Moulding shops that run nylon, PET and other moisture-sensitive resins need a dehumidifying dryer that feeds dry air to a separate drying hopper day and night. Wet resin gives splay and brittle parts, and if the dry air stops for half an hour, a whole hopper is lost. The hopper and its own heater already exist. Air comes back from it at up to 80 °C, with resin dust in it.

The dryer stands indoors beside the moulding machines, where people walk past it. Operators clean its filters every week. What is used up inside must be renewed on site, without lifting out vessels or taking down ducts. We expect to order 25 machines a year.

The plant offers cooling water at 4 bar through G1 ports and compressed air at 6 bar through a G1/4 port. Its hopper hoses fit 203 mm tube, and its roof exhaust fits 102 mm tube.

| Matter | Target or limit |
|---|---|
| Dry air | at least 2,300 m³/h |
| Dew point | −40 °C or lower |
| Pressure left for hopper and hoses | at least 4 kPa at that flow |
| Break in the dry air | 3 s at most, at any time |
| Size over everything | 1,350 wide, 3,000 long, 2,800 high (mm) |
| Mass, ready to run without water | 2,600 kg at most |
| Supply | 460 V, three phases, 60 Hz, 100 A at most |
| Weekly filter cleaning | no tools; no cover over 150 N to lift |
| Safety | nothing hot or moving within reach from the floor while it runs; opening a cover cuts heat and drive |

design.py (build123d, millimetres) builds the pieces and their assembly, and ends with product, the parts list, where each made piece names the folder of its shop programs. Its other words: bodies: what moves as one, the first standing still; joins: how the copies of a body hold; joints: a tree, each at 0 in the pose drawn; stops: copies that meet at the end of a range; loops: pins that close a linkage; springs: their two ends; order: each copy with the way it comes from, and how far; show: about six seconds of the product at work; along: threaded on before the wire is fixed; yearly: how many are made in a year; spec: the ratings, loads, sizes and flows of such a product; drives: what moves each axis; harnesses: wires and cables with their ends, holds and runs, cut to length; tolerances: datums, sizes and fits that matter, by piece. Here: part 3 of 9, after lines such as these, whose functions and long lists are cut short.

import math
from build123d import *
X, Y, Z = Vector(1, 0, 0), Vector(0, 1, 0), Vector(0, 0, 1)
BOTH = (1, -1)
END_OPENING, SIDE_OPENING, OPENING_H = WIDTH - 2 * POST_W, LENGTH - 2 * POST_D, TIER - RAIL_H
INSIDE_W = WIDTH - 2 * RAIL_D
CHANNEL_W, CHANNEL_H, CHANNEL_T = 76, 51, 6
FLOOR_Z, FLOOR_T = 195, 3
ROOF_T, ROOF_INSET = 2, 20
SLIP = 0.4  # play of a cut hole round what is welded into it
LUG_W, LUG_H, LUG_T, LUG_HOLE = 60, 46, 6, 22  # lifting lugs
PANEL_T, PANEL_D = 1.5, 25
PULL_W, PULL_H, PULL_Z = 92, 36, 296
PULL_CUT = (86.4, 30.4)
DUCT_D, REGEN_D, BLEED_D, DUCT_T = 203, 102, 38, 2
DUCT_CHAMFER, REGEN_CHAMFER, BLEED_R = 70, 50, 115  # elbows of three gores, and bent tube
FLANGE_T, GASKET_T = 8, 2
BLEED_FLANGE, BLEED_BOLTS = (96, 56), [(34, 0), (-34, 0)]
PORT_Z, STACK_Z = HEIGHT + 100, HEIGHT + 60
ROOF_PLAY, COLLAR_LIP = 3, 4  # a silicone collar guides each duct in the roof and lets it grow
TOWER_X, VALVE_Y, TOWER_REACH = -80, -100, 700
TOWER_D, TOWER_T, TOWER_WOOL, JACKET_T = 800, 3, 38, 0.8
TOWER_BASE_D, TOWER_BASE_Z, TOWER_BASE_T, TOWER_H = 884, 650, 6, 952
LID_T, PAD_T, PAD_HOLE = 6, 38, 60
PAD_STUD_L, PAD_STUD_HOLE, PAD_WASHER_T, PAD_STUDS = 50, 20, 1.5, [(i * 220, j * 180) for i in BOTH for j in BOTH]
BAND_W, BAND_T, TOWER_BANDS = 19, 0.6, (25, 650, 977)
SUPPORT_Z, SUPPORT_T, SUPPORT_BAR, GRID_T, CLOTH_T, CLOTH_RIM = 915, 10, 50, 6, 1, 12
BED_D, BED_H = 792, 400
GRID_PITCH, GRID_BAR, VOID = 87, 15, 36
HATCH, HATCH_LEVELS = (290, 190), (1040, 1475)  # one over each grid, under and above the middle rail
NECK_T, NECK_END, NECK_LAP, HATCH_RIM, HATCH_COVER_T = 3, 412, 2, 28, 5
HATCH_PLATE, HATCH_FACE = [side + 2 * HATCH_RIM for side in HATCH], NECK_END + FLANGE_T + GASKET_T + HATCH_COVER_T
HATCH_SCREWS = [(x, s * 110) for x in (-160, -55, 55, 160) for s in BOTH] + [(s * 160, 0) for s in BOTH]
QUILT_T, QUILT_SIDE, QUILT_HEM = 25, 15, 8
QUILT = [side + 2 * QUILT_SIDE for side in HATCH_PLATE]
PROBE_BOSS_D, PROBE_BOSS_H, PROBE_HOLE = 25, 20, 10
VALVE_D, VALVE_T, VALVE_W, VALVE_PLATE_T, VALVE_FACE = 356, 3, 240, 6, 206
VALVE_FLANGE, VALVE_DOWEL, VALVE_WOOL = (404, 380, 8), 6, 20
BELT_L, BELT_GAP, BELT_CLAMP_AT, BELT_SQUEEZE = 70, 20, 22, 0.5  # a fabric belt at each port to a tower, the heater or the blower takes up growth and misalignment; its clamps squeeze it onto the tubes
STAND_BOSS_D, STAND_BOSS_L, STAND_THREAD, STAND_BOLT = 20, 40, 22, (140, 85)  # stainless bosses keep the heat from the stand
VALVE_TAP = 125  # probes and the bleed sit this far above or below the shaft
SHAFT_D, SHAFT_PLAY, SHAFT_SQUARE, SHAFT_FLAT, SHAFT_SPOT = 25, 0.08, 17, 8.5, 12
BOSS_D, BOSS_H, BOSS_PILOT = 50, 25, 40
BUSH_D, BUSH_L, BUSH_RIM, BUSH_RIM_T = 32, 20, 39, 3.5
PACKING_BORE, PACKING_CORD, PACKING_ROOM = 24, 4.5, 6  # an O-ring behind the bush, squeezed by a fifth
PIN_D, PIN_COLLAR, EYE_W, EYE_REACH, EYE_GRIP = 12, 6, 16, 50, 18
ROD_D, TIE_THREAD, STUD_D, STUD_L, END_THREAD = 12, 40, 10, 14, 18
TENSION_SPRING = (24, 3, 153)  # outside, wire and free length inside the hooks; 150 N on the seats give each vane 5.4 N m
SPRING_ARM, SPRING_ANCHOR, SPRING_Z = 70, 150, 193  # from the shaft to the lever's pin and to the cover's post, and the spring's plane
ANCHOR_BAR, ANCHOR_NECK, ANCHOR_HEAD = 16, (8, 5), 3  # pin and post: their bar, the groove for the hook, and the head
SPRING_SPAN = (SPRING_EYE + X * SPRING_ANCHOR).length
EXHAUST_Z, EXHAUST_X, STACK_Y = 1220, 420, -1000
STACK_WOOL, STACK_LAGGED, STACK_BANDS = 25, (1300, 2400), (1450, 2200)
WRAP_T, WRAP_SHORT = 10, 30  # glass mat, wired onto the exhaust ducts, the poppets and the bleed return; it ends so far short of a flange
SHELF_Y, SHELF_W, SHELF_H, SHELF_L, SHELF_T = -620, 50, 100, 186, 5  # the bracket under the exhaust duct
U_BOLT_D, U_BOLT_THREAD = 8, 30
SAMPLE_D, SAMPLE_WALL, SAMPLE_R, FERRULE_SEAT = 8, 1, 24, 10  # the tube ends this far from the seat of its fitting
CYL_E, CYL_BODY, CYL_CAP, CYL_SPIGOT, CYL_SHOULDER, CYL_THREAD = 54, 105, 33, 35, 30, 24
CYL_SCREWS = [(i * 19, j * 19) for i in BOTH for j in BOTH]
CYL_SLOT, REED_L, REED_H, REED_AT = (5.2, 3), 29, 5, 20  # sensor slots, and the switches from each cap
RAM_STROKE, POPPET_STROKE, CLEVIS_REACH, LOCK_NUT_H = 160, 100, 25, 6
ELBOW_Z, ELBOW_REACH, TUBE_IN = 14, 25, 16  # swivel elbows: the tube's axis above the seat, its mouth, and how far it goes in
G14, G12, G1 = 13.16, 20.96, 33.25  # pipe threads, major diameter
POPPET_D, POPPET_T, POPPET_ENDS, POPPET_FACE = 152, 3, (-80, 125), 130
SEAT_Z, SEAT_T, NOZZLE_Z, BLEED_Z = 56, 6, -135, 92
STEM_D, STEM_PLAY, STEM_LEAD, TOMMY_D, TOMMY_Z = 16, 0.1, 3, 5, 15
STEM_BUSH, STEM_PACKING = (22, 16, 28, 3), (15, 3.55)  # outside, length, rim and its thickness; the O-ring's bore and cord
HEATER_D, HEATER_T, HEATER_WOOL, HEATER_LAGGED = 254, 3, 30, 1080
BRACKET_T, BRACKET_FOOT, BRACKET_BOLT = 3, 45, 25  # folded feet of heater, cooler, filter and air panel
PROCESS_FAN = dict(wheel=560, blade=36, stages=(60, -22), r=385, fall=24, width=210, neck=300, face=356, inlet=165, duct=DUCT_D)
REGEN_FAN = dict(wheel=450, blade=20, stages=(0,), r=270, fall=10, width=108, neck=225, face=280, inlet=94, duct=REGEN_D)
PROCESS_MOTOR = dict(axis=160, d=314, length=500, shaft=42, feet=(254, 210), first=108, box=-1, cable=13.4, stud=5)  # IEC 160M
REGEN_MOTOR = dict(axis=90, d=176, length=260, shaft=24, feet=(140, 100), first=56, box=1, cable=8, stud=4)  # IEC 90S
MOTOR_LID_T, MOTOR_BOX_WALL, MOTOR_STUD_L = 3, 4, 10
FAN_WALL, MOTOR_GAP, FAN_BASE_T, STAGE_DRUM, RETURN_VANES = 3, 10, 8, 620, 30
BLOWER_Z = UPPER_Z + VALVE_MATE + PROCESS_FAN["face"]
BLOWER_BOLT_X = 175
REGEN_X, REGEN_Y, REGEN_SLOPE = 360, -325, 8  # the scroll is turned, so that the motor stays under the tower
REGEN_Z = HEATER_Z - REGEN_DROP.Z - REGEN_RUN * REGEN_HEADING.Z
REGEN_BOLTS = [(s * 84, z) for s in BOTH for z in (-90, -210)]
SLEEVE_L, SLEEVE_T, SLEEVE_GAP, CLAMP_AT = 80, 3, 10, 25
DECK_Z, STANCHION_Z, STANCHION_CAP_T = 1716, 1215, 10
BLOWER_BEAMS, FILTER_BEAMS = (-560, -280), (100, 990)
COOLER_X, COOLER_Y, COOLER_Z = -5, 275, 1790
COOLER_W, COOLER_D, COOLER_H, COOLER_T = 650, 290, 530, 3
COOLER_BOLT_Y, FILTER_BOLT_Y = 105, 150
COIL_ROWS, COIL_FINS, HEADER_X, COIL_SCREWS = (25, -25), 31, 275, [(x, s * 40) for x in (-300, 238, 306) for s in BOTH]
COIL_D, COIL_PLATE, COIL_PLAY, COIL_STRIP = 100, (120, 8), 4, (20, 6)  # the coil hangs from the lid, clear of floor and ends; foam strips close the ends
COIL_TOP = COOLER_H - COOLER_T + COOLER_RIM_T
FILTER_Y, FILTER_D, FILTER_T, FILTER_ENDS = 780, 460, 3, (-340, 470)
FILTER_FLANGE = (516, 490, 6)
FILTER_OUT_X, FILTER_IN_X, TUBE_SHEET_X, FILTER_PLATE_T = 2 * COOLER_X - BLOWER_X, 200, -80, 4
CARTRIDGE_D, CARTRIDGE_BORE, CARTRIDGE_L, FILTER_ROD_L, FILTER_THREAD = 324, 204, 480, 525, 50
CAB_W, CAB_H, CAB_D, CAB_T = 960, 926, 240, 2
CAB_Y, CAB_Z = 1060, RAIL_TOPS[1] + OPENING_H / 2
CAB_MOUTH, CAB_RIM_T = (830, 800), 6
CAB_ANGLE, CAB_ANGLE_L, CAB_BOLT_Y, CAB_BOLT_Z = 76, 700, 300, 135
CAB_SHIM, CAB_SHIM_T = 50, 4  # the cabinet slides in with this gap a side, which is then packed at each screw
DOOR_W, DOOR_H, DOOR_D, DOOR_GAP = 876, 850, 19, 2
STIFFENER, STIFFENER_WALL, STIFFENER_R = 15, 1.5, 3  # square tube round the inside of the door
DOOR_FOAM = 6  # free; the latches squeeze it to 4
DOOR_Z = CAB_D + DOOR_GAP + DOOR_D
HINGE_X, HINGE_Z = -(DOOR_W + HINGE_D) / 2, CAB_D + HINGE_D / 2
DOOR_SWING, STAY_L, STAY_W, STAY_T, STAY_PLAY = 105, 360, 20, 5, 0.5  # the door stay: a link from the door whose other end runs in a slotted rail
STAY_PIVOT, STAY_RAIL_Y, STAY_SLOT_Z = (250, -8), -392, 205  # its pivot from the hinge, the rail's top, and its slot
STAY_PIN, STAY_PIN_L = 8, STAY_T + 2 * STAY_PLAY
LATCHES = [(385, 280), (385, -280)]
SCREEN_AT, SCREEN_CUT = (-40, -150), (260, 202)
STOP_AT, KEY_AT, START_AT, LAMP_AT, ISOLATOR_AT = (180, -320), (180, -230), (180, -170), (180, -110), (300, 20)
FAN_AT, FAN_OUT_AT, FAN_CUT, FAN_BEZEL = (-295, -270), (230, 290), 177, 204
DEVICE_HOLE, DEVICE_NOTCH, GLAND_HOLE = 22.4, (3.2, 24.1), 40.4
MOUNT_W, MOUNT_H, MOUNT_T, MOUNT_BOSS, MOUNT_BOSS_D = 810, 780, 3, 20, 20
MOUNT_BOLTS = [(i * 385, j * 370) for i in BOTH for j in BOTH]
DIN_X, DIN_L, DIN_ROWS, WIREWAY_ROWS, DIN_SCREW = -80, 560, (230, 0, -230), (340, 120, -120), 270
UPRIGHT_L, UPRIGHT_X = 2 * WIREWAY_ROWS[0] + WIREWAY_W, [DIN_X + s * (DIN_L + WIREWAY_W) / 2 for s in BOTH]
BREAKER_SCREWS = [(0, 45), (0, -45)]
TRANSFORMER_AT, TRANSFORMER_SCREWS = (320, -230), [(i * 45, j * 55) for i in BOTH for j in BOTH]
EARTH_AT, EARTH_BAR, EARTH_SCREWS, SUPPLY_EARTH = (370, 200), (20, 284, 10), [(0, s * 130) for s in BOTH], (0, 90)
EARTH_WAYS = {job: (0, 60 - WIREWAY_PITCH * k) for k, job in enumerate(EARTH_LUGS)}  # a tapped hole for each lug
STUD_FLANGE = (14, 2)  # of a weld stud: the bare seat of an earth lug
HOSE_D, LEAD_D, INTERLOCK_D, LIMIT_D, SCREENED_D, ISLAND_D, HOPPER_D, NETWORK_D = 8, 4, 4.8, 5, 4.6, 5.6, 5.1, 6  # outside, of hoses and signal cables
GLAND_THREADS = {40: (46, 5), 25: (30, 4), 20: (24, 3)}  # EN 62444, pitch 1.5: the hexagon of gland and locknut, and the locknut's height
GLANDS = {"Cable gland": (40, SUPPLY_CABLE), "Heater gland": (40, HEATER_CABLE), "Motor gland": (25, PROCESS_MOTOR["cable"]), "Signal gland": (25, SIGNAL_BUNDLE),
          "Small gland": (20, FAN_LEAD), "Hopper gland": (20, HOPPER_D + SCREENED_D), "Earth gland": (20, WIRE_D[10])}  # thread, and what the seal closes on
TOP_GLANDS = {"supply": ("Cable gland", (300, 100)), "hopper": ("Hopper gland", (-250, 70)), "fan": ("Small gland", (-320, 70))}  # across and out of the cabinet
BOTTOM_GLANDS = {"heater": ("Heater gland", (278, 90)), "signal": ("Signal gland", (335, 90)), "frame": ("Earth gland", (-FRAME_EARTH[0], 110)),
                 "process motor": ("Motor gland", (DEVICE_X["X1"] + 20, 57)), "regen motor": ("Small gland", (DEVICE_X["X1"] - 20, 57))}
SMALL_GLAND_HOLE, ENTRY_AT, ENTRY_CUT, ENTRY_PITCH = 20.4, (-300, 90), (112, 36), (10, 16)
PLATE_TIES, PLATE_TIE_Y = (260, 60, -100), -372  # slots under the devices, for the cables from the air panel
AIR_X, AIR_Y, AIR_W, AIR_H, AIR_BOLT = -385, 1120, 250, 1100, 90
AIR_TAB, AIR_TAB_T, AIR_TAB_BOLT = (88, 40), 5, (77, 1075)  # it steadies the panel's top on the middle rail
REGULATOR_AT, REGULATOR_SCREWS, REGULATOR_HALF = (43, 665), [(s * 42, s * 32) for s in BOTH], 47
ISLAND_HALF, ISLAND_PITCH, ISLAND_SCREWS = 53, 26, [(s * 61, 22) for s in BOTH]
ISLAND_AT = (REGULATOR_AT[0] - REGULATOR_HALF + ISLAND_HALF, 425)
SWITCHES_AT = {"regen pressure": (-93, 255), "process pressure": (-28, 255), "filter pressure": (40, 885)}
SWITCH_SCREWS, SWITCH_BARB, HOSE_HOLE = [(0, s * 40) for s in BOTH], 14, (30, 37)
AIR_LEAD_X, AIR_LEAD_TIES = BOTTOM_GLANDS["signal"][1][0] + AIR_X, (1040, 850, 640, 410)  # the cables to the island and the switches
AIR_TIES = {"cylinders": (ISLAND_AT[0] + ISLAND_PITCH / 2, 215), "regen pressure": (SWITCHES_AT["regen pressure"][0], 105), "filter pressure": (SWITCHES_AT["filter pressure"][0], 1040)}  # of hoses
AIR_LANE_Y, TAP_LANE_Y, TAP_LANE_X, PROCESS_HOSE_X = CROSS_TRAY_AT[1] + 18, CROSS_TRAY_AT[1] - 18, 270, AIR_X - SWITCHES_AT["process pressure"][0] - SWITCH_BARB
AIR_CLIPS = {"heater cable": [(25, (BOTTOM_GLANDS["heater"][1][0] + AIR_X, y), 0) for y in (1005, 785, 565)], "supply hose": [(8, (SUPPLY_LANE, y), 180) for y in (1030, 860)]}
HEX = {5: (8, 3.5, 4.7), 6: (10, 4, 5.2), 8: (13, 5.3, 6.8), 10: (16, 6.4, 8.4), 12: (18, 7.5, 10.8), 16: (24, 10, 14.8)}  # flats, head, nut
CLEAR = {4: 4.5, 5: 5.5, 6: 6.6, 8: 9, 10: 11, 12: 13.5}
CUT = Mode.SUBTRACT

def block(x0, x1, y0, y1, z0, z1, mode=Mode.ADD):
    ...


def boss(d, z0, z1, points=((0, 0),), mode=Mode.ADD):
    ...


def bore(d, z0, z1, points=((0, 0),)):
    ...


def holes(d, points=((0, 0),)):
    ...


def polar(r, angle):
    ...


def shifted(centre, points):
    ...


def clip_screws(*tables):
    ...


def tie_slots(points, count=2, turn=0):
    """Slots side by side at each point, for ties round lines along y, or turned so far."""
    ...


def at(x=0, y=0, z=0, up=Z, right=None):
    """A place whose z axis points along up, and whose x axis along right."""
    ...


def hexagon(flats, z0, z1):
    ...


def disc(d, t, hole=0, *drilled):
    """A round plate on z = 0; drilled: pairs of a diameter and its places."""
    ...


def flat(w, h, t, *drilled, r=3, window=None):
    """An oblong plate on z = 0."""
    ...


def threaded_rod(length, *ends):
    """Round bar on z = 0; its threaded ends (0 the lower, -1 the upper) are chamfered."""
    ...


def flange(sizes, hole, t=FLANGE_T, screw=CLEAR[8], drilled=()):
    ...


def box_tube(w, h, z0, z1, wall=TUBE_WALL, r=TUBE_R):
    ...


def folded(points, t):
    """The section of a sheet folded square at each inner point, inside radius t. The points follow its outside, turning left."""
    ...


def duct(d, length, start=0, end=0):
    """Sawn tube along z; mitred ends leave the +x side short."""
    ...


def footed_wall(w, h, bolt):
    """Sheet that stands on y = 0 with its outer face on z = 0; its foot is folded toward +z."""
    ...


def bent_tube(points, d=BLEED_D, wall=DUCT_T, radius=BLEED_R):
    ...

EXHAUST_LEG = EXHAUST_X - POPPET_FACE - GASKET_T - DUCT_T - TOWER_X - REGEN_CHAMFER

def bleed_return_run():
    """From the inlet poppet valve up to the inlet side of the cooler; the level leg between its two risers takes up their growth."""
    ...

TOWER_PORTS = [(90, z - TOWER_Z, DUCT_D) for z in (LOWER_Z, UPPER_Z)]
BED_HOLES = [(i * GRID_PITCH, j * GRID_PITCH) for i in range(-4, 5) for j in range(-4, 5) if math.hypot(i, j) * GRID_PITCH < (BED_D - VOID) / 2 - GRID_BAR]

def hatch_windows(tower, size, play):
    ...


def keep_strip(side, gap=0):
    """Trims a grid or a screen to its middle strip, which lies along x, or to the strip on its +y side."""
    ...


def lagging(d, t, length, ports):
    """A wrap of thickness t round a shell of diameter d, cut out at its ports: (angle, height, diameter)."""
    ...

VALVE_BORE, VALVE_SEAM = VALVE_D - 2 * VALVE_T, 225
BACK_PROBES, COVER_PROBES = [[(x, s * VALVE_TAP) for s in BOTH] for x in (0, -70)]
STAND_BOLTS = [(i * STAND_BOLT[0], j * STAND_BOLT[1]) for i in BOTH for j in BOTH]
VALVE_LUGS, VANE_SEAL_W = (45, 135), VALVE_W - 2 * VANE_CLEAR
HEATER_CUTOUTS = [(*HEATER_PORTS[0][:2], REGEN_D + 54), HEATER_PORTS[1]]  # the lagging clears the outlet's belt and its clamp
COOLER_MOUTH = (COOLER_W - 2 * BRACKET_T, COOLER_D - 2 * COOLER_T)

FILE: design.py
def make_filter_tube_sheet():
    with BuildPart() as sheet:
        with BuildSketch():
            Circle((FILTER_D - SLIP) / 2 - FILTER_T)
            holes(DUCT_D - 3 * DUCT_T)
            with PolarLocations(CARTRIDGE_BORE / 4, 3):
                Rectangle(CARTRIDGE_BORE / 2 + 10, 20)
            Circle(22)
            holes(ROD_D + SLIP)
        extrude(amount=FILTER_PLATE_T)
    return sheet.part


def make_filter_spigot():
    return duct(DUCT_D, 20)


def make_filter_rod():
    return threaded_rod(FILTER_ROD_L, -1)


def make_filter_clamp_plate():
    return disc(CARTRIDGE_D, FILTER_PLATE_T, 12.5)


def make_filter_ring():
    return flange(FILTER_FLANGE, FILTER_D + SLIP, screw=8)


def make_filter_gasket():
    return flange(FILTER_FLANGE, FILTER_D, GASKET_T)

def make_filter_door():
    return flange(FILTER_FLANGE, 0, FILTER_PLATE_T)


def make_filter_saddle():
    with BuildPart() as saddle:
        add(footed_wall(2 * FILTER_BOLT_Y + 60, BLOWER_Z - DECK_Z - 160, FILTER_BOLT_Y))
        bore(FILTER_D, 0, BRACKET_T, [(0, BLOWER_Z - DECK_Z)])
    return saddle.part


# Control cabinet: its back lies on z = 0, y is up.


def make_cabinet_angle():
    with BuildPart() as angle:
        block(0, CAB_ANGLE, 0, CAB_ANGLE, -CAB_ANGLE_L / 2, CAB_ANGLE_L / 2)
        block(CHANNEL_T, CAB_ANGLE, CHANNEL_T, CAB_ANGLE, -CAB_ANGLE_L / 2, CAB_ANGLE_L / 2, CUT)
        with Locations(at(up=X)):
            bore(8, 0, CHANNEL_T, [(SIDE_OPENING / 2 - CAB_Y - CAB_BOLT_Z, s * CAB_BOLT_Y) for s in BOTH])
    return angle.part


def make_cabinet_body():
    depth = CAB_D - CAB_RIM_T
    with BuildPart() as body:
        extrude(Plane.XZ * folded([(-CAB_W / 2, depth), (-CAB_W / 2, 0), (CAB_W / 2, 0), (CAB_W / 2, depth)], CAB_T), CAB_H / 2 - CAB_T, both=True)
        with Locations(at(up=X)):
            bore(CLEAR[10], -CAB_W, CAB_W, [(s * CAB_BOLT_Y, CAB_BOLT_Z) for s in BOTH])
    return body.part


def cabinet_end(glands, entry=None):
    with BuildPart() as plate:
        with BuildSketch():
            Rectangle(CAB_W, CAB_D - CAB_RIM_T, align=(Align.CENTER, Align.MIN))
            for piece, centre in glands.values():
                holes(GLANDS[piece][0] + SLIP, [centre])
            if entry:
                with Locations(entry):
                    Rectangle(*ENTRY_CUT, mode=CUT)
        extrude(amount=CAB_T)
    return plate.part


def make_cabinet_top():
    return cabinet_end(TOP_GLANDS)


def make_cabinet_bottom():
    return cabinet_end(BOTTOM_GLANDS, ENTRY_AT)


def make_cabinet_rim():
    return flat(CAB_W, CAB_H, CAB_RIM_T, r=1, window=CAB_MOUTH)


def make_cabinet_door():
    """A shallow pan with its face on z = 0."""
    w, h, relief = DOOR_W / 2, DOOR_H / 2, 2.5 * CAB_T
    with BuildPart() as door:
        extrude(Plane.XZ * folded([(w, -DOOR_D), (w, 0), (-w, 0), (-w, -DOOR_D)], CAB_T), h - relief, both=True)
        extrude(Plane.YZ * folded([(h, -DOOR_D), (h, 0), (-h, 0), (-h, -DOOR_D)], CAB_T), w - relief, both=True)
        with BuildSketch():
            with Locations(SCREEN_AT):
                Rectangle(*SCREEN_CUT)
            with Locations(FAN_AT, FAN_OUT_AT):
                Rectangle(FAN_CUT, FAN_CUT)
            with Locations(STOP_AT, START_AT, KEY_AT, LAMP_AT, ISOLATOR_AT, *LATCHES):
                Circle(DEVICE_HOLE / 2)  # holes for 22 mm devices, notched against turning
                Rectangle(DEVICE_NOTCH[0], DEVICE_NOTCH[1] - DEVICE_HOLE / 2, align=(Align.CENTER, Align.MIN))
        extrude(amount=-CAB_T, mode=CUT)
    return door.part


def stay_ends(swing):
    """Across and out of the cabinet: where the stay's pivot on the door and its pin in the rail stand, with the door open so far."""
    x, z, _ = Vector(HINGE_X, HINGE_Z) + Vector(*STAY_PIVOT).rotate(Axis.Z, swing)
    return (x, z), (x + math.sqrt(STAY_L ** 2 - (z - STAY_SLOT_Z) ** 2), STAY_SLOT_Z)


def make_stay_rail():
    """Its top lies on z = 0 with the slot along x, and its leg, which is welded behind the rim, stands toward +z; the door is fully open at the slot's -x end."""
    opened, shut = round(stay_ends(DOOR_SWING)[1][0] + SLIP / 2, 1), math.ceil(stay_ends(0)[1][0]) + 3
    leg, front = CAB_H / 2 - CAB_T + STAY_RAIL_Y, CAB_D - CAB_RIM_T - STAY_SLOT_Z
    with BuildPart() as angle:
        extrude(Plane.YZ.offset(opened - 20) * folded([(-15, 0), (front, 0), (front, leg)], STAY_T), shut - opened + 40)
        with BuildSketch():
            with Locations(((opened + shut) / 2, 0)):
                SlotCenterToCenter(shut - opened, STAY_PIN + SLIP)
        extrude(amount=STAY_T, mode=CUT)
    return angle.part


def make_stay_link():
    with BuildPart() as link:
        with BuildSketch():
            with Locations((STAY_L / 2, 0)):
                SlotCenterToCenter(STAY_L, STAY_W)
            holes(6, [(0, 0), (STAY_L, 0)])
        extrude(amount=STAY_T)
    return link.part


def make_stay_lug():
    """It is welded to the door along y = 0."""
    eye = DOOR_Z - CAB_T - stay_ends(0)[0][1]
    with BuildPart() as lug:
        with BuildSketch():
            Trapezoid(80, eye + 12, 50, align=(Align.CENTER, Align.MIN))
            fillet(vertices().group_by(Axis.Y)[-1], 10)
            holes(STAY_PIN + SLIP, [(0, eye)])
        extrude(amount=STAY_T)
    return lug.part


def make_door_stiffener():
    length = DOOR_H - 4 * CAB_T
    return box_tube(STIFFENER, STIFFENER, -length / 2, length / 2, STIFFENER_WALL, STIFFENER_R)


def make_door_gasket():
    """It lies on the stiffeners."""
    w, h = DOOR_W - 4 * CAB_T, DOOR_H - 4 * CAB_T
    return flat(w, h, DOOR_FOAM, window=(w + 4 * CAB_T - 2 * STIFFENER, h + 4 * CAB_T - 2 * STIFFENER))


def make_mounting_boss():
    return disc(MOUNT_BOSS_D, MOUNT_BOSS, 8)


def make_mounting_plate():
    rails = [(DIN_X + s * DIN_SCREW, y) for s in BOTH for y in DIN_ROWS + WIREWAY_ROWS] + [(x, s * DIN_SCREW) for s in BOTH for x in UPRIGHT_X]
    units = shifted(ISOLATOR_AT, BREAKER_SCREWS) + shifted(TRANSFORMER_AT, TRANSFORMER_SCREWS)
    with BuildPart() as plate:
        add(flat(MOUNT_W, MOUNT_H, MOUNT_T, (CLEAR[10], MOUNT_BOLTS), (5, rails + units), (CLEAR[6], shifted(EARTH_AT, EARTH_SCREWS))))
        with BuildSketch():
            tie_slots([(x, PLATE_TIE_Y) for x in PLATE_TIES], turn=90)
        extrude(amount=MOUNT_T, mode=CUT)
    return plate.part


def make_earth_bar():
    w, length, t = EARTH_BAR
    with BuildPart() as bar:
        block(-w / 2, w / 2, -length / 2, length / 2, 0, t)
        bore(CLEAR[6], 0, t, EARTH_SCREWS)
        bore(6, 0, t, EARTH_WAYS.values())
        bore(8, 0, t, [SUPPLY_EARTH])
    return bar.part


def make_air_panel():
    """Its parts stand on the face at z = 0."""
    screws = shifted(REGULATOR_AT, REGULATOR_SCREWS) + shifted(ISLAND_AT, ISLAND_SCREWS) + [p for c in SWITCHES_AT.values() for p in shifted(c, SWITCH_SCREWS)]
    with BuildPart() as plate:
        add(footed_wall(AIR_W, AIR_H, AIR_BOLT))
        with Locations(at(up=-Z, right=-X)):
            bore(5, -BRACKET_T, 0, screws + clip_screws(*AIR_CLIPS.values()))
            bore(CLEAR[10], -BRACKET_T, 0, [AIR_TAB_BOLT])
            bore(HOSE_HOLE[0], -BRACKET_T, 0, [(AIR_X - PROCESS_HOSE_X, HOSE_HOLE[1])])
        with BuildSketch():
            tie_slots([(-x, y) for x, y in (*AIR_TIES.values(), *[(AIR_LEAD_X, y) for y in AIR_LEAD_TIES])])
        extrude(amount=BRACKET_T, mode=CUT)
    return plate.part


def make_air_panel_tab():
    """It is welded on along x = 0."""
    with BuildPart() as tab:
        with BuildSketch():
            Rectangle(*AIR_TAB, align=(Align.MIN, Align.CENTER))
            fillet(vertices().group_by(Axis.X)[-1], 8)
            holes(8, [(INSIDE_W / 2 + AIR_X - AIR_TAB_BOLT[0], 0)])
        extrude(amount=AIR_TAB_T)
    return tab.part


# Bought fasteners


def hex_bolt(d, length):
    with BuildPart() as bolt:
        add(hexagon(HEX[d][0], 0, HEX[d][1]))
        boss(d, -length, 0)
    return bolt.part


def hex_nut(d, height=None, flats=None, collar=0):
    height = height or HEX[d][2]
    with BuildPart() as nut:
        add(hexagon(flats or HEX[d][0], 0, height))
        if collar:
            boss(HEX[d][0] - 1, height, height + collar)
        bore(d, 0, height + collar)
    return nut.part


def make_bolt_m8x16():
    return hex_bolt(8, 16)


def make_coil_bolt():
    return hex_bolt(8, 16)


def make_bolt_m8x20():
    return hex_bolt(8, 20)


def flange_bolt(length, d=8, rim=18, head=8.1):
    with BuildPart() as bolt:
        add(hexagon(HEX[d][0], 0, head))
        boss(rim, 0, 1.2)
        boss(d, -length, 0)
    return bolt.part


def make_flange_bolt_m6x12():
    return flange_bolt(12, 6, 14.2, 6.6)


def make_flange_bolt_m8x16():
    return flange_bolt(16)


def make_flange_bolt_m8x20():
    return flange_bolt(20)


def make_flange_bolt_m8x70():
    return flange_bolt(70)


def flange_nut(d, rim):
    with BuildPart() as nut:
        add(hexagon(HEX[d][0], 0, d))
        boss(rim, 0, 1.2)
        bore(d, 0, d)
    return nut.part


def make_flange_nut_m6():
    return flange_nut(6, 14.2)


def make_flange_nut_m8():
    return flange_nut(8, 17.9)


def weld_stud(length):
    with BuildPart() as stud:
        boss(STUD_FLANGE[0], 0, STUD_FLANGE[1])
        boss(6, STUD_FLANGE[1], length)
    return stud.part


def make_earth_stud():
    return weld_stud(16)


def make_shoulder_screw():
    with BuildPart() as screw:
        boss(13, 0, 5.5)
        boss(STAY_PIN, -STAY_PIN_L, 0)
        boss(6, -STAY_PIN_L - 9.5, 0)
        add(hexagon(4, 2.2, 5.5), mode=CUT)
    return screw.part


def make_bolt_m6x25():
    return hex_bolt(6, 25)


def make_bolt_m12x35():
    return hex_bolt(12, 35)


def cap_screw(length):
    with BuildPart() as screw:
        boss(10, 0, 6)
        boss(6, -length, 0)
        add(hexagon(5, 2.7, 6), mode=CUT)
    return screw.part


def make_cap_screw_m6x20():
    return cap_screw(20)


def make_cap_screw_m6x50():
    return cap_screw(50)


def make_button_screw_m6x20():
    with BuildPart() as screw:
        boss(10.5, 0, 3.3)
        fillet(screw.edges().group_by(Axis.Z)[-1], 2.6)
        boss(6, -20, 0)
        add(hexagon(4, 1.2, 3.3), mode=CUT)
    return screw.part


def make_cover_dowel():
    with BuildPart() as pin:
        boss(VALVE_DOWEL, 0, FLANGE_T + GASKET_T + VALVE_PLATE_T)
        chamfer(pin.edges().filter_by(GeomType.CIRCLE), 0.5)
    return pin.part


def make_pad_stud():
    return weld_stud(PAD_STUD_L)


def make_pad_washer():
    return disc(40, PAD_WASHER_T, 6.4)


def make_pan_screw_m5x10():
    with BuildPart() as screw:
        boss(9.5, 0, 3.7)
        chamfer(screw.edges().group_by(Axis.Z)[-1], 1.6)
        boss(5, -10, 0)
        with PolarLocations(0, 2, angular_range=180):
            block(-2.4, 2.4, -0.5, 0.5, 1.5, 3.7, CUT)
    return screw.part


def make_nut_m5():
    return hex_nut(5)


def make_nut_m6():
    return hex_nut(6)


def make_nut_m12():
    return hex_nut(12)


def make_weld_nut_m12():
    return hex_nut(12, 10, 19)


def make_lock_nut_m6():
    return hex_nut(6, collar=0.8)


def make_lock_nut_m10():
    return hex_nut(10, collar=1.6)


def make_thin_nut_m12():
    return hex_nut(12, LOCK_NUT_H)


def make_rod_nut():
    return hex_nut(12, LOCK_NUT_H)


def make_element_nut():
    return hex_nut(16, 8)


def make_device_nut():
    return hex_nut(22, 5, 27)


def gland_nut(size):
    flats, height = GLAND_THREADS[size]
    return hex_nut(size, height, flats)


def make_gland_nut():
    return gland_nut(40)


def make_motor_gland_nut():
    return gland_nut(25)


def make_small_gland_nut():
    return gland_nut(20)


def make_shaft_washer():
    return disc(40, 1.5, 8.4)


def make_cabinet_shim():
    """Its slot opens toward +x."""
    with BuildPart() as shim:
        with BuildSketch():
            RectangleRounded(CAB_SHIM, CAB_SHIM, 3)
            with Locations((CAB_SHIM / 2, 0)):
                SlotCenterToCenter(CAB_SHIM, CLEAR[8], mode=CUT)
        extrude(amount=CAB_SHIM_T)
    return shim.part


def make_wing_nut():
    with BuildPart() as nut:
        Cone(12, 9.5, 15.6, align=(Align.CENTER, Align.CENTER, Align.MIN))
        with BuildSketch(Plane.XZ):
            Polygon((8, 3), (30, 20), (28, 30), (18, 30), (8, 15), align=None)
            mirror(about=Plane.YZ)
        extrude(amount=2, both=True)
        bore(12, 0, 30)
    return nut.part


def make_star_knob():
    with BuildPart() as knob:
        boss(40, 12, 25)
        bore(12, 12, 25, [polar(22, k * 360 / 7) for k in range(7)])
        boss(18, 0, 12)
        boss(8, -16, 0)
    return knob.part


def make_u_bolt():
    """The duct's axis is y; the legs point to -z."""
    r, leg = (REGEN_D + U_BOLT_D) / 2, REGEN_D / 2 + U_BOLT_THREAD - 10
    with BuildPart() as bolt:
        with BuildSketch():
            with Locations((-r, 0)):
                Circle(U_BOLT_D / 2)
        revolve(axis=Axis.Y, revolution_arc=180)
        boss(U_BOLT_D, -leg, 0, [(s * r, 0) for s in BOTH])
    return bolt.part


def band(d, width):
    """A stainless band round diameter d, with its worm screw at +x."""
    with BuildPart() as clip:
        boss(d + 2 * BAND_T, -width / 2, width / 2)
        block(d / 2 - 1, d / 2 + 10, -11, 11, -width / 2, width / 2)
        with Locations(at(d / 2 + 5.5, 0, 0, Y)):
            add(hexagon(7, 11, 18))
        bore(d, -width, width)
    return clip.part


def make_tower_band():
    return band(TOWER_D + 2 * (TOWER_WOOL + JACKET_T), BAND_W)


def make_heater_band():
    return band(HEATER_D + 2 * (HEATER_WOOL + JACKET_T), BAND_W)


def make_stack_band():
    return band(REGEN_D + 2 * STACK_WOOL, BAND_W)


def make_duct_clamp():
    return band(DUCT_D + 2 * SLEEVE_T, 12)


def make_regen_clamp():
    return band(REGEN_D + 2 * SLEEVE_T, 12)


def make_lever_clamp():
    """A band for the intake filter's neck; the free end of its closed lever stands off for a finger."""
    d = REGEN_D + 2 * SLEEVE_T
    with BuildPart() as clip:
        boss(d + 2 * BAND_T, -6, 6)
        block(d / 2 - 1, d / 2 + 8, -11, 11, -6, 6)
        block(d / 2 + 7, d / 2 + 10, -11, 40, -6, 6)
        bore(d, -12, 12)
    return clip.part


def make_duct_sleeve():
    return disc(DUCT_D + 2 * SLEEVE_T, SLEEVE_L, DUCT_D)


def make_regen_sleeve():
    return disc(REGEN_D + 2 * SLEEVE_T, SLEEVE_L, REGEN_D)


def make_duct_belt():
    return disc(DUCT_D + 2 * SLEEVE_T, BELT_L, DUCT_D - 2 * BELT_SQUEEZE)


def make_regen_belt():
    return disc(REGEN_D + 2 * SLEEVE_T, BELT_L, REGEN_D - 2 * BELT_SQUEEZE)


def collar(d):
    """Its groove takes the roof sheet, which lies on z = 0."""
    groove = d + 2 * ROOF_PLAY
    with BuildPart() as ring:
        boss(groove + 4 * COLLAR_LIP, ROOF_T, ROOF_T + COLLAR_LIP)
        boss(groove, 0, ROOF_T)
        boss(groove + COLLAR_LIP, -COLLAR_LIP, 0)
        bore(d + 2 * SLIP, -COLLAR_LIP, ROOF_T + COLLAR_LIP)
    return ring.part


def make_duct_collar():
    return collar(DUCT_D)


def make_stack_collar():
    return collar(REGEN_D)


def snap_in(front, cut, proud, depth, sheet):
    """A bezel on z = 0 with a body behind it, whose barbs catch behind a sheet."""
    w, h = cut[0] / 2 - 0.2, cut[1] / 2 - 0.2
    with BuildPart() as unit:
        with BuildSketch():
            RectangleRounded(*front, 2.5)
        extrude(amount=proud)
        chamfer(unit.edges().group_by(Axis.Z)[-1], 0.8)
        block(-w, w, -h, h, -depth, 0)
        with BuildSketch(Plane.YZ):
            Polygon((-h, -sheet - 5), (h, -sheet - 5), (h + 0.8, -sheet), (-h - 0.8, -sheet), align=None)
        extrude(amount=w / 2, both=True)
    return unit.part


def make_pocket_pull():
    with BuildPart() as pull:
        add(snap_in((PULL_W, PULL_H), PULL_CUT, 2, 22, PANEL_T))
        with BuildSketch(Plane.YZ):
            Polygon((-13.5, 2), (-13.5, 0), (-6, -20.5), (13.5, -20.5), (13.5, 2), align=None)
        extrude(amount=PULL_W / 2 - 4.5, both=True, mode=CUT)
    return pull.part


# Bought media and insulation


def porous_disc(t):
    with BuildPart() as layer:
        with BuildSketch():
            Circle(BED_D / 2)
            with Locations(*BED_HOLES):
                Rectangle(VOID, VOID, mode=CUT)
        extrude(amount=t)
    return layer.part


def make_desiccant_bed():
    return porous_disc(BED_H)


def screen_strip(side):
    """Its turned-up edge springs against the shell, and keeps the beads from the gap round the grid."""
    with BuildPart() as cloth:
        add(porous_disc(CLOTH_T))
        add(disc(BED_D + 2 * CLOTH_T, CLOTH_RIM, BED_D))
        keep_strip(side)
    return cloth.part


def make_bed_screen():
    return screen_strip(False)


def make_side_screen():
    return screen_strip(True)


def tower_insulation(tower):
    """It is packed up to the hatches' necks and round the lid's edge."""
    with BuildPart() as wrap:
        add(lagging(TOWER_D, TOWER_WOOL, TOWER_H + LID_T, TOWER_PORTS))
        bore(TOWER_D + 8, TOWER_H, TOWER_H + LID_T)
        for size, play, start in ((HATCH, 2 * NECK_T, 0), (QUILT, 0, NECK_END - QUILT_HEM)):
            for angle, z, (w, h) in hatch_windows(tower, size, play):
                with Locations(Pos(0, 0, z) * Rot(0, 0, angle)):
                    block(start, TOWER_D, -w / 2, w / 2, -h / 2, h / 2, CUT)
    return wrap.part


def make_tower_insulation():
    return tower_insulation("near tower")


def make_far_tower_insulation():
    return tower_insulation("far tower")


def make_hatch_quilt():
    """It lies on a hatch's cover, whose face is z = 0; a wire in its hem draws it in behind the frame."""
    (w, h), back = HATCH_PLATE, NECK_END - HATCH_FACE
    with BuildPart() as quilt:
        block(-QUILT[0] / 2, QUILT[0] / 2, -QUILT[1] / 2, QUILT[1] / 2, back - QUILT_HEM, QUILT_T)
        fillet(quilt.edges().group_by(Axis.Z)[-1], QUILT_SIDE)
        block(-w / 2, w / 2, -h / 2, h / 2, back, 0, CUT)
        block(QUILT_HEM - w / 2, w / 2 - QUILT_HEM, QUILT_HEM - h / 2, h / 2 - QUILT_HEM, back - QUILT_HEM, back, CUT)
        bore(HEX[8][0] + 3, 0, HEX[8][1], HATCH_SCREWS)
    return quilt.part


def make_heater_insulation():
    return lagging(HEATER_D, HEATER_WOOL, HEATER_LAGGED, HEATER_CUTOUTS)


def make_diverter_insulation():
    """A cup over the back and the shell, cut out round the belts and their clamps."""
    back, d = -VALVE_W / 2 - VALVE_PLATE_T, VALVE_D + 2 * VALVE_WOOL
    with BuildPart() as quilt:
        boss(d, back - VALVE_WOOL, VALVE_W / 2 - GASKET_T - FLANGE_T)
        bore(VALVE_D, back, VALVE_W)
        bore(VALVE_D + 8, back, -VALVE_W / 2)
        for size, points in ((BOSS_D, [(0, 0)]), (PROBE_BOSS_D, BACK_PROBES), (STAND_BOSS_D, STAND_BOLTS)):
            bore(size + 2, back - VALVE_WOOL, back, points)
        for angle, size in ((0, DUCT_D), (90, DUCT_D), (180, DUCT_D), (270, REGEN_D)):
            with Locations(at(up=X.rotate(Axis.Z, angle), right=Z)):
                bore(size + 30, 0, d)
        with Locations(*[Rot(0, 0, angle) for angle in VALVE_LUGS]):
            block(0, d, -LUG_T / 2, LUG_T / 2, -LUG_W / 2, LUG_W / 2, CUT)
    return quilt.part


def make_cover_insulation():
    """It lies inside the cover's screws."""
    with BuildPart() as quilt:
        with BuildSketch():
            Circle(VALVE_BORE / 2)
            holes(BOSS_D + 2)
            holes(ANCHOR_BAR + 2, [(-SPRING_ANCHOR, 0)])
            holes(PROBE_BOSS_D + 2, COVER_PROBES)
            with Locations((0, VALVE_TAP - BLEED_FLANGE[1] / 2 - 2)):
                Rectangle(BLEED_FLANGE[0] + 4, VALVE_TAP, align=(Align.CENTER, Align.MIN), mode=CUT)
        extrude(amount=VALVE_WOOL)
    return quilt.part


def make_stack_insulation():
    return disc(REGEN_D + 2 * STACK_WOOL, STACK_LAGGED[1] - STACK_LAGGED[0], REGEN_D - 2.5)  # its bands press it onto the stack


def make_leg_wrap():
    """It starts clear of the diverter's cover."""
    return disc(REGEN_D + 2 * WRAP_T, EXHAUST_LEG + REGEN_CHAMFER - VALVE_W / 2 - 2 * WRAP_SHORT, REGEN_D)


def make_run_wrap():
    """One lies on each side of the bracket."""
    return disc(REGEN_D + 2 * WRAP_T, SHELF_Y - SHELF_W / 2 - STACK_Y - REGEN_CHAMFER - WRAP_SHORT, REGEN_D)


def make_poppet_wrap():
    low, high = POPPET_ENDS[0] + FLANGE_T + 3, POPPET_ENDS[1] - FLANGE_T - 3
    with BuildPart() as wrap:
        with Locations((0, 0, low)):
            add(lagging(POPPET_D, WRAP_T, high - low, [(0, -low, REGEN_D), (90, BLEED_Z - low, BLEED_D + 8)]))
    return wrap.part


def make_bleed_wrap():
    start, *corners, end = (Vector(p) for p in bleed_return_run())
    return bent_tube([start + Z * WRAP_SHORT, *corners, end + X * WRAP_SHORT], BLEED_D + 2 * WRAP_T, WRAP_T)


def pleated(d, hole, length, pleats):
    with BuildPart() as element:
        with BuildSketch():
            with PolarLocations((d + hole) / 4, pleats):
                Rectangle((d - hole) / 2 - 6, 4)
        extrude(amount=length)
        with Locations((0, 0, 0), (0, 0, length - 12)):
            add(disc(d, 12, hole))
    return element.part


def make_filter_cartridge():
    return pleated(CARTRIDGE_D, CARTRIDGE_BORE, CARTRIDGE_L, 45)


def make_intake_filter():
    with BuildPart() as element:
        add(disc(REGEN_D + 2 * SLEEVE_T, 30, REGEN_D))
        with Locations((0, 0, 30)):
            add(pleated(200, REGEN_D, 105, 28))
        boss(200, 132, 135)
    return element.part


def make_cooling_coil():
    """It hangs over the casing's floor at z = 0."""
    w, top, half = COOLER_MOUTH[0] / 2 - COIL_PLAY, COIL_TOP, COIL_D / 2
    socket, first, last, bend = STACK_Z - COOLER_Z - COOLER_T, -280, 220, COIL_ROWS[0]
    levels, headers = [45 + 62 * k for k in range(8)], [(HEADER_X, y) for y in COIL_ROWS]
    with BuildPart() as coil:
        with Locations(((first + last) / 2, 0, top / 2)), GridLocations((last - first) / (COIL_FINS - 1), 0, COIL_FINS, 1):
            Box(1, COIL_D, top - 2 * COIL_PLAY - 2)
        block(-w, w, -half, half, COIL_PLAY, COIL_PLAY + 3)
        block(-w, w, -COIL_PLATE[0] / 2, COIL_PLATE[0] / 2, top - COIL_PLATE[1], top)
        block(-w, first, -half, 2 - half, COIL_PLAY, top)
        block(last, w, -half, 2 - half, COIL_PLAY, top)
        boss(42, socket - 30, socket, headers)
        for tube, header, z0, mode in ((16, 35, 15, Mode.ADD), (14, 32, 17, CUT)):
            boss(header, z0, socket, headers, mode)
            with Locations(at(up=X)):
                boss(tube, first - 4, HEADER_X, [(y, z) for y in COIL_ROWS for z in levels], mode)
        with BuildSketch(Plane.YZ.offset(first - 4)):
            with Locations(*[(bend, z) for z in levels]):
                Circle(8.5)
                Circle(6.8, mode=CUT)
        revolve(axis=Axis((first - 4, 0, 0), Z), revolution_arc=180)  # return bends
        bore(G1, socket - 20, socket, headers)  # G1 ports
        bore(8, top - COIL_PLATE[1], top, COIL_SCREWS)
    return coil.part

# Bought blowers: the shaft lies along z, the inlet faces +z, the feet -y.


def scroll(fan):
    """A spiral housing that blows toward -y at -x."""
    r, half, d = fan["r"], fan["width"] / 2, fan["duct"]
    with BuildPart() as housing:
        for wall, mode in ((0, Mode.ADD), (FAN_WALL, CUT)):
            spiral = [polar(r - wall - fan["fall"] * k / 2, 180 - 45 * k) for k in range(9)]
            with BuildSketch():
                with BuildLine():
                    for k in range(0, 8, 2):
                        ThreePointArc(*spiral[k:k + 3])
                    Line(spiral[-1], spiral[0])
                make_face()
                with Locations((half - r, 0)):
                    Rectangle(2 * (half - wall), fan["neck"] - wall, align=(Align.CENTER, Align.MAX))
            extrude(amount=half - wall, both=True, mode=mode)
        with Locations(at(half - r, 0, 0, -Y)):
            boss(d, fan["neck"], fan["face"])
            bore(d - 2 * DUCT_T, fan["neck"] - FAN_WALL, fan["face"])
    return housing.part


def blower_housing(fan, motor, turn, drop, bolts, hole):
    front, half = -fan["width"] / 2, max(x for x, _ in bolts)
    back = min(z for _, z in bolts) - 30
    with BuildPart() as housing:
        block(16 - half, half - 16, -drop, -motor["axis"], back, front)
        block(21 - half, half - 21, FAN_BASE_T - drop, -motor["axis"] - FAN_BASE_T, back, front, CUT)
        block(-half - 16, half + 16, -drop, FAN_BASE_T - drop, back, max(z for _, z in bolts) + 30)
        block(-half, half, -drop, 30 - drop, max(z for _, z in bolts) + 30, front, CUT)
        with Locations(at(0, -drop, 0, -Y)):
            bore(hole, -FAN_BASE_T, 0, bolts)
        add(scroll(fan), rotation=turn)
        boss(fan["wheel"] + 12, -front, FAN_WALL - front)  # the wheel comes out behind this plate
        with Locations(*[polar(fan["wheel"] / 2 - 6, 45 * k + 22.5) for k in range(8)]):
            add(hexagon(HEX[8][0], -front, FAN_WALL + HEX[8][1] - front))
        boss(fan["duct"], fan["stages"][0] + fan["blade"] / 2 + 3, fan["inlet"])
        bore(fan["duct"] - 2 * DUCT_T, 0, fan["inlet"])
        with BuildSketch(Plane.XY.offset(fan["inlet"])):  # inlet guard
            with GridLocations(10, 0, fan["duct"] // 10, 1):
                Rectangle(2, fan["duct"])
            Circle(fan["duct"] / 2 - 1, mode=Mode.INTERSECT)
        extrude(amount=-2)
        boss(2.5 * motor["shaft"], front - MOTOR_GAP, front)  # shaft guard
        bore(motor["shaft"] + 0.4, front - MOTOR_GAP, front + FAN_WALL)
    return housing.part


def motor_gland(fan, motor):
    """The mouth of the gland under a motor's terminal box."""
    return motor["box"] * 0.6 * motor["d"], -0.25 * motor["d"] - 24, -fan["width"] / 2 - MOTOR_GAP - 0.285 * motor["length"]


def motor_box(fan, motor, level):
    """The middle of a motor's terminal box, so many diameters from its axis; z points to the lid, and x up."""
    return at(0, 0, motor_gland(fan, motor)[2], X * motor["box"]) * Pos(0, 0, level * motor["d"])


def motor_studs(motor):
    """U1, V1, W1 and the earth, side by side; the maker's links join the windings' other ends."""
    return [(0.12 * motor["d"], (k - 1.5) * 0.06 * motor["length"]) for k in range(4)]


def motor_lid_screws(motor):
    return [(i * 0.21 * motor["d"], j * 0.14 * motor["length"]) for i in BOTH for j in BOTH]


def motor_lid(motor):
    return flat(0.52 * motor["d"], 0.34 * motor["length"], MOTOR_LID_T, (CLEAR[5], motor_lid_screws(motor)), r=8)


def make_process_motor_lid():
    return motor_lid(PROCESS_MOTOR)


def make_regen_motor_lid():
    return motor_lid(REGEN_MOTOR)


def blower_motor(fan, motor):
    d, length, front = motor["d"], motor["length"], -fan["width"] / 2 - MOTOR_GAP
    (across, along), cowl, gland = motor["feet"], front - 0.75 * length, motor_gland(fan, motor)
    first, sole = front - motor["first"], 0.06 * d - motor["axis"]
    with BuildPart() as case:
        boss(0.96 * d, front - length, cowl)
        fillet(case.edges().group_by(Axis.Z)[0], 0.1 * d)
        with BuildSketch(Plane.XY.offset(front - length)):  # the cowl's grille
            with GridLocations(0.07 * d, 0, 11, 1):
                Rectangle(0.04 * d, d)
            Circle(0.35 * d, mode=Mode.INTERSECT)
            holes(0.16 * d)
        extrude(amount=4, mode=CUT)
        boss(0.84 * d, cowl, front - 0.04 * length)
        boss(0.5 * d, front - 0.04 * length, front)  # end shield
        with Locations(*[polar(0.36 * d, 45 + 90 * k) for k in range(4)]):
            add(hexagon(0.055 * d, front - 0.04 * length, front - 0.025 * length))
        with BuildSketch(Plane.XY.offset(cowl)):
            with PolarLocations(0.44 * d, 24, 7.5):
                Rectangle(0.1 * d, 4)
        extrude(amount=0.68 * length)
        for s in BOTH:  # feet, bolted to the stand
            block(s * 0.26 * across, s * 0.36 * across, -motor["axis"], -0.25 * d, first - along - 15, first + 15)
            block(s * 0.26 * across, s * 0.58 * across, -motor["axis"], sole, first - along - 15, first + 15)
            with Locations(*[at(s * across / 2, sole, z, Y) for z in (first, first - along)]):
                add(hexagon(0.06 * d, 0, 0.025 * d))
        with Locations(motor_box(fan, motor, 0)):  # terminal box, with a post for a screw in each corner
            (post_x, post_y), studs = motor_lid_screws(motor)[0], motor_studs(motor)
            block(-0.25 * d, 0.25 * d, -0.165 * length, 0.165 * length, 0.33 * d, 0.69 * d)
            for x, y in ((0.25 * d - MOTOR_BOX_WALL, post_y - 6), (post_x - 6, 0.165 * length - MOTOR_BOX_WALL)):
                block(-x, x, -y, y, 0.5 * d, 0.69 * d, CUT)
            bore(5, 0.69 * d - 10, 0.69 * d, motor_lid_screws(motor))
            block(studs[0][0] - 8, studs[0][0] + 8, -0.11 * length, 0.11 * length, 0.5 * d, 0.55 * d)  # terminal board
            boss(2 * motor["stud"], 0.55 * d, 0.58 * d, studs)
            boss(motor["stud"], 0.58 * d, 0.58 * d + MOTOR_STUD_L, studs)
        with Locations(at(*gland, Y)):
            boss(2 * motor["cable"], 0, 24)
            add(hexagon(2.4 * motor["cable"], 4, 14))
            bore(motor["cable"], 0, 25 + MOTOR_BOX_WALL)
        with Locations(at(0, 0.5 * d, front - 0.4 * length, X)):
            Torus(0.09 * d, 0.02 * d)  # lifting eye
        bore(motor["shaft"] + 0.1, front - 0.7 * length, front)
    return case.part


def blower_wheel(fan, motor, lean):
    r, half, eye = fan["wheel"] / 2, fan["blade"] / 2, fan["duct"] / 2
    with BuildPart() as wheel:
        for z in fan["stages"]:
            with BuildSketch(Plane.XY.offset(z)):
                with PolarLocations((r + eye) / 2, 10):
                    Rectangle(r - eye - 8, 3, rotation=lean)
            extrude(amount=half, both=True)
            boss(2 * r, z - half - 4, z - half)
            with Locations((0, 0, z + half - 2)):
                add(disc(2 * r, 2, 2 * eye))
        boss(2 * motor["shaft"], -3 * fan["width"] / 8, fan["stages"][0])
        boss(motor["shaft"], -fan["width"] / 2 - MOTOR_GAP - 0.7 * motor["length"] + 0.1, 0)
    return wheel.part


def make_process_blower_housing():
    """The first wheel runs in a drum, from which vanes lead the air back to the eye of the second."""
    bolts = [(s * BLOWER_BOLT_X, y - VALVE_Y) for s in BOTH for y in BLOWER_BEAMS]
    wheel = PROCESS_FAN["wheel"]
    with BuildPart() as housing:
        add(blower_housing(PROCESS_FAN, PROCESS_MOTOR, (0, 180, 0), BLOWER_Z - DECK_Z, bolts, CLEAR[12]))
        add(disc(STAGE_DRUM, PROCESS_FAN["width"] / 2, STAGE_DRUM - 2 * FAN_WALL))
        add(disc(STAGE_DRUM, FAN_WALL, DUCT_D))
        with BuildSketch():
            with PolarLocations((wheel + DUCT_D) / 4, 8):
                Rectangle((wheel - DUCT_D) / 2 - 10, 2)
        extrude(amount=RETURN_VANES)
        with Locations((0, 0, RETURN_VANES)):
            add(disc(wheel, 2, 2 * PROCESS_MOTOR["shaft"] + 4))
    return housing.part


def make_process_blower_motor():
    return blower_motor(PROCESS_FAN, PROCESS_MOTOR)


def make_process_blower_wheel():
    return blower_wheel(PROCESS_FAN, PROCESS_MOTOR, 20)


def make_regen_blower_housing():
    return blower_housing(REGEN_FAN, REGEN_MOTOR, (0, 0, 90 + REGEN_SLOPE), REGEN_Z - FLOOR_Z, REGEN_BOLTS, CLEAR[10])


def make_regen_blower_motor():
    return blower_motor(REGEN_FAN, REGEN_MOTOR)


def make_regen_blower_wheel():
    return blower_wheel(REGEN_FAN, REGEN_MOTOR, -20)


# Bought cylinders, bearings and air parts


def cylinder_ports(stroke):
    return -CYL_CAP / 2, CYL_CAP / 2 - CYL_BODY - stroke


def cylinder_barrel(stroke):
    """The front face lies on z = 0, the rod points to +z, the ports face +y."""
    length = CYL_BODY + stroke
    with BuildPart() as barrel:
        with BuildSketch(Plane.XY.offset(-CYL_CAP), Plane.XY.offset(-length)):
            RectangleRounded(CYL_E, CYL_E, 5)
        extrude(amount=CYL_CAP)
        with BuildSketch(Plane.XY.offset(-CYL_CAP)):
            RectangleRounded(CYL_E - 3, CYL_E - 3, 6)
            with PolarLocations(CYL_E / 2 - 1.5, 4):
                Rectangle(2 * CYL_SLOT[1], CYL_SLOT[0], mode=CUT)  # sensor slots
        extrude(amount=2 * CYL_CAP - length)
        boss(CYL_SPIGOT, -length - 4, 21)
        bore(40, CYL_CAP - length, -CYL_CAP)
        bore(16.1, -CYL_CAP, 21)
        bore(6, -16, 0, CYL_SCREWS)
        bore(6, -length, 16 - length, CYL_SCREWS)
        with Locations(*[at(0, CYL_E / 2, z, Y) for z in cylinder_ports(stroke)]):
            bore(G14, -10, 0)
    return barrel.part


def cylinder_rod(stroke):
    bottom = CYL_CAP - CYL_BODY - stroke
    with BuildPart() as rod:
        boss(39.9, bottom, -CYL_CAP - stroke)
        boss(16, bottom, CYL_SHOULDER)
        with GridLocations(23, 0, 2, 1):
            block(-5, 5, -8, 8, CYL_SHOULDER - 7, CYL_SHOULDER, CUT)
        boss(12, CYL_SHOULDER, CYL_SHOULDER + CYL_THREAD)
    return rod.part


def make_changeover_cylinder():
    return cylinder_barrel(RAM_STROKE)


def make_changeover_cylinder_rod():
    return cylinder_rod(RAM_STROKE)


def make_poppet_cylinder():
    return cylinder_barrel(POPPET_STROKE)


def make_poppet_cylinder_rod():
    return cylinder_rod(POPPET_STROKE)


def make_reed_switch():
    """It lies along y in a cylinder's slot, whose floor is z = 0."""
    with BuildPart() as switch:
        block(-CYL_SLOT[0] / 2, CYL_SLOT[0] / 2, -REED_L / 2, REED_L / 2, 0, REED_H)
        bore(2, REED_H - 1.5, REED_H, [(0, 10)])  # clamping screw
    return switch.part


def make_rear_clevis():
    with BuildPart() as clevis:
        block(-26, 26, -12, 12, 9, CLEVIS_REACH)
        with Locations(at(0, 0, CLEVIS_REACH, X)):
            boss(24, -26, 26)
            bore(PIN_D, -26, 26)
        block(-14, 14, -13, 13, 9, 40, CUT)
        add(flat(CYL_E, CYL_E, 9, (CLEAR[6], CYL_SCREWS), r=5))
        bore(CYL_SPIGOT + 0.1, 0, 4.5)
    return clevis.part


def make_clevis_pin():
    with BuildPart() as pin:
        boss(PIN_D - 0.05, -26, 31)
        boss(18, -29, -26)
        bore(PIN_D, 26.2, 27.35)
        boss(9, 26.2, 27.35)
    return pin.part


def make_clevis_clip():
    with BuildPart() as clip:
        add(disc(18.5, 1.1, 9))
        block(0, 10, -3.9, 3.9, 0, 1.1, CUT)
    return clip.part


def make_rod_end():
    """The bore lies along z, the shank points to +x."""
    with BuildPart() as eye:
        boss(30, -6, 6)
        boss(15.4, -EYE_W / 2, EYE_W / 2)
        with Locations(at(up=X)):
            boss(11, 12, 18)
            boss(17.5, 18, EYE_REACH)
            add(hexagon(19, EYE_REACH - 6.5, EYE_REACH))
            bore(12, EYE_REACH - 22, EYE_REACH)
        bore(PIN_D, -EYE_W, EYE_W)
    return eye.part


def make_cylinder_rod_end():
    return make_rod_end()


def make_tension_spring():
    outer, wire, _ = TENSION_SPRING
    r, hook = (outer - wire) / 2, outer / 2 - wire - ANCHOR_NECK[0] / 2
    with BuildPart() as spring:
        with Locations((0, 0, hook + r)):
            add(disc(outer, SPRING_SPAN - 2 * (hook + r), outer - 2 * wire))
        for end in (Plane((0, 0, SPRING_SPAN - hook), X, Z), Plane((0, 0, hook), X, -Z)):
            with BuildSketch(end) as section:
                with Locations((-r, 0)):
                    Circle(wire / 2 - 0.02)
            revolve(section.sketch, Axis(end.origin, end.y_dir), 210)
            extrude(section.sketch, -r - wire)
    return spring.part


def flanged_bush(hole, d, length, rim, rim_t):
    with BuildPart() as bush:
        boss(rim, 0, rim_t)
        boss(d, rim_t - length, 0)
        bore(hole, -length, length)
    return bush.part


def make_shaft_bush():
    return flanged_bush(SHAFT_D, BUSH_D, BUSH_L, BUSH_RIM, BUSH_RIM_T)


def make_stem_bush():
    return flanged_bush(STEM_D, *STEM_BUSH)


def o_ring(hole, cord):
    with BuildPart() as ring:
        Torus((hole + cord) / 2, cord / 2)
    return ring.part


def make_shaft_packing():
    return o_ring(PACKING_BORE, PACKING_CORD)


def make_stem_packing():
    return o_ring(*STEM_PACKING)


def make_air_fitting():
    with BuildPart() as fitting:
        add(hexagon(17, 0, 8))
        boss(G14, -8, 0)
        boss(14, 8, 20)
        bore(6, -8, 20)
        bore(8, 4, 20)
    return fitting.part


def make_compression_fitting():
    with BuildPart() as fitting:
        boss(G14, -8, 0)
        add(hexagon(19, 0, 7))
        boss(12.7, 7, 13)
        add(hexagon(16, 13, 26))  # the nut over the ferrules
        bore(SAMPLE_D - 2 * SAMPLE_WALL, -8, 26)
        bore(SAMPLE_D, FERRULE_SEAT, 26)
    return fitting.part


def make_sample_throttle():
    with BuildPart() as throttle:
        boss(G14, -8, 0)
        add(hexagon(17, 0, 6))
        boss(14, 6, 18)  # sintered silencer
        add(hexagon(10, 18, 21))
        boss(5, 21, 28)
        block(-3, 3, -0.5, 0.5, 26, 28, CUT)
        bore(6, -8, 15)
    return throttle.part


def swivel_elbow(needle):
    """It seats on z = 0; the tube goes in from +x."""
    with BuildPart() as fitting:
        add(hexagon(17, 0, 6))
        boss(G14, -8, 0)
        boss(18, 6, ELBOW_Z + 8)
        with Locations(at(0, 0, ELBOW_Z, X)):
            boss(14, 0, ELBOW_REACH)
            bore(HOSE_D, ELBOW_REACH - TUBE_IN, ELBOW_REACH)
            bore(5, 0, ELBOW_REACH)
        bore(6, -8, ELBOW_Z + 3)
        if needle:
            add(hexagon(12, ELBOW_Z + 8, ELBOW_Z + 12))  # lock nut
            boss(5, ELBOW_Z + 12, ELBOW_Z + 18)
            boss(12, ELBOW_Z + 18, ELBOW_Z + 24)
    return fitting.part


def make_air_elbow():
    return swivel_elbow(False)
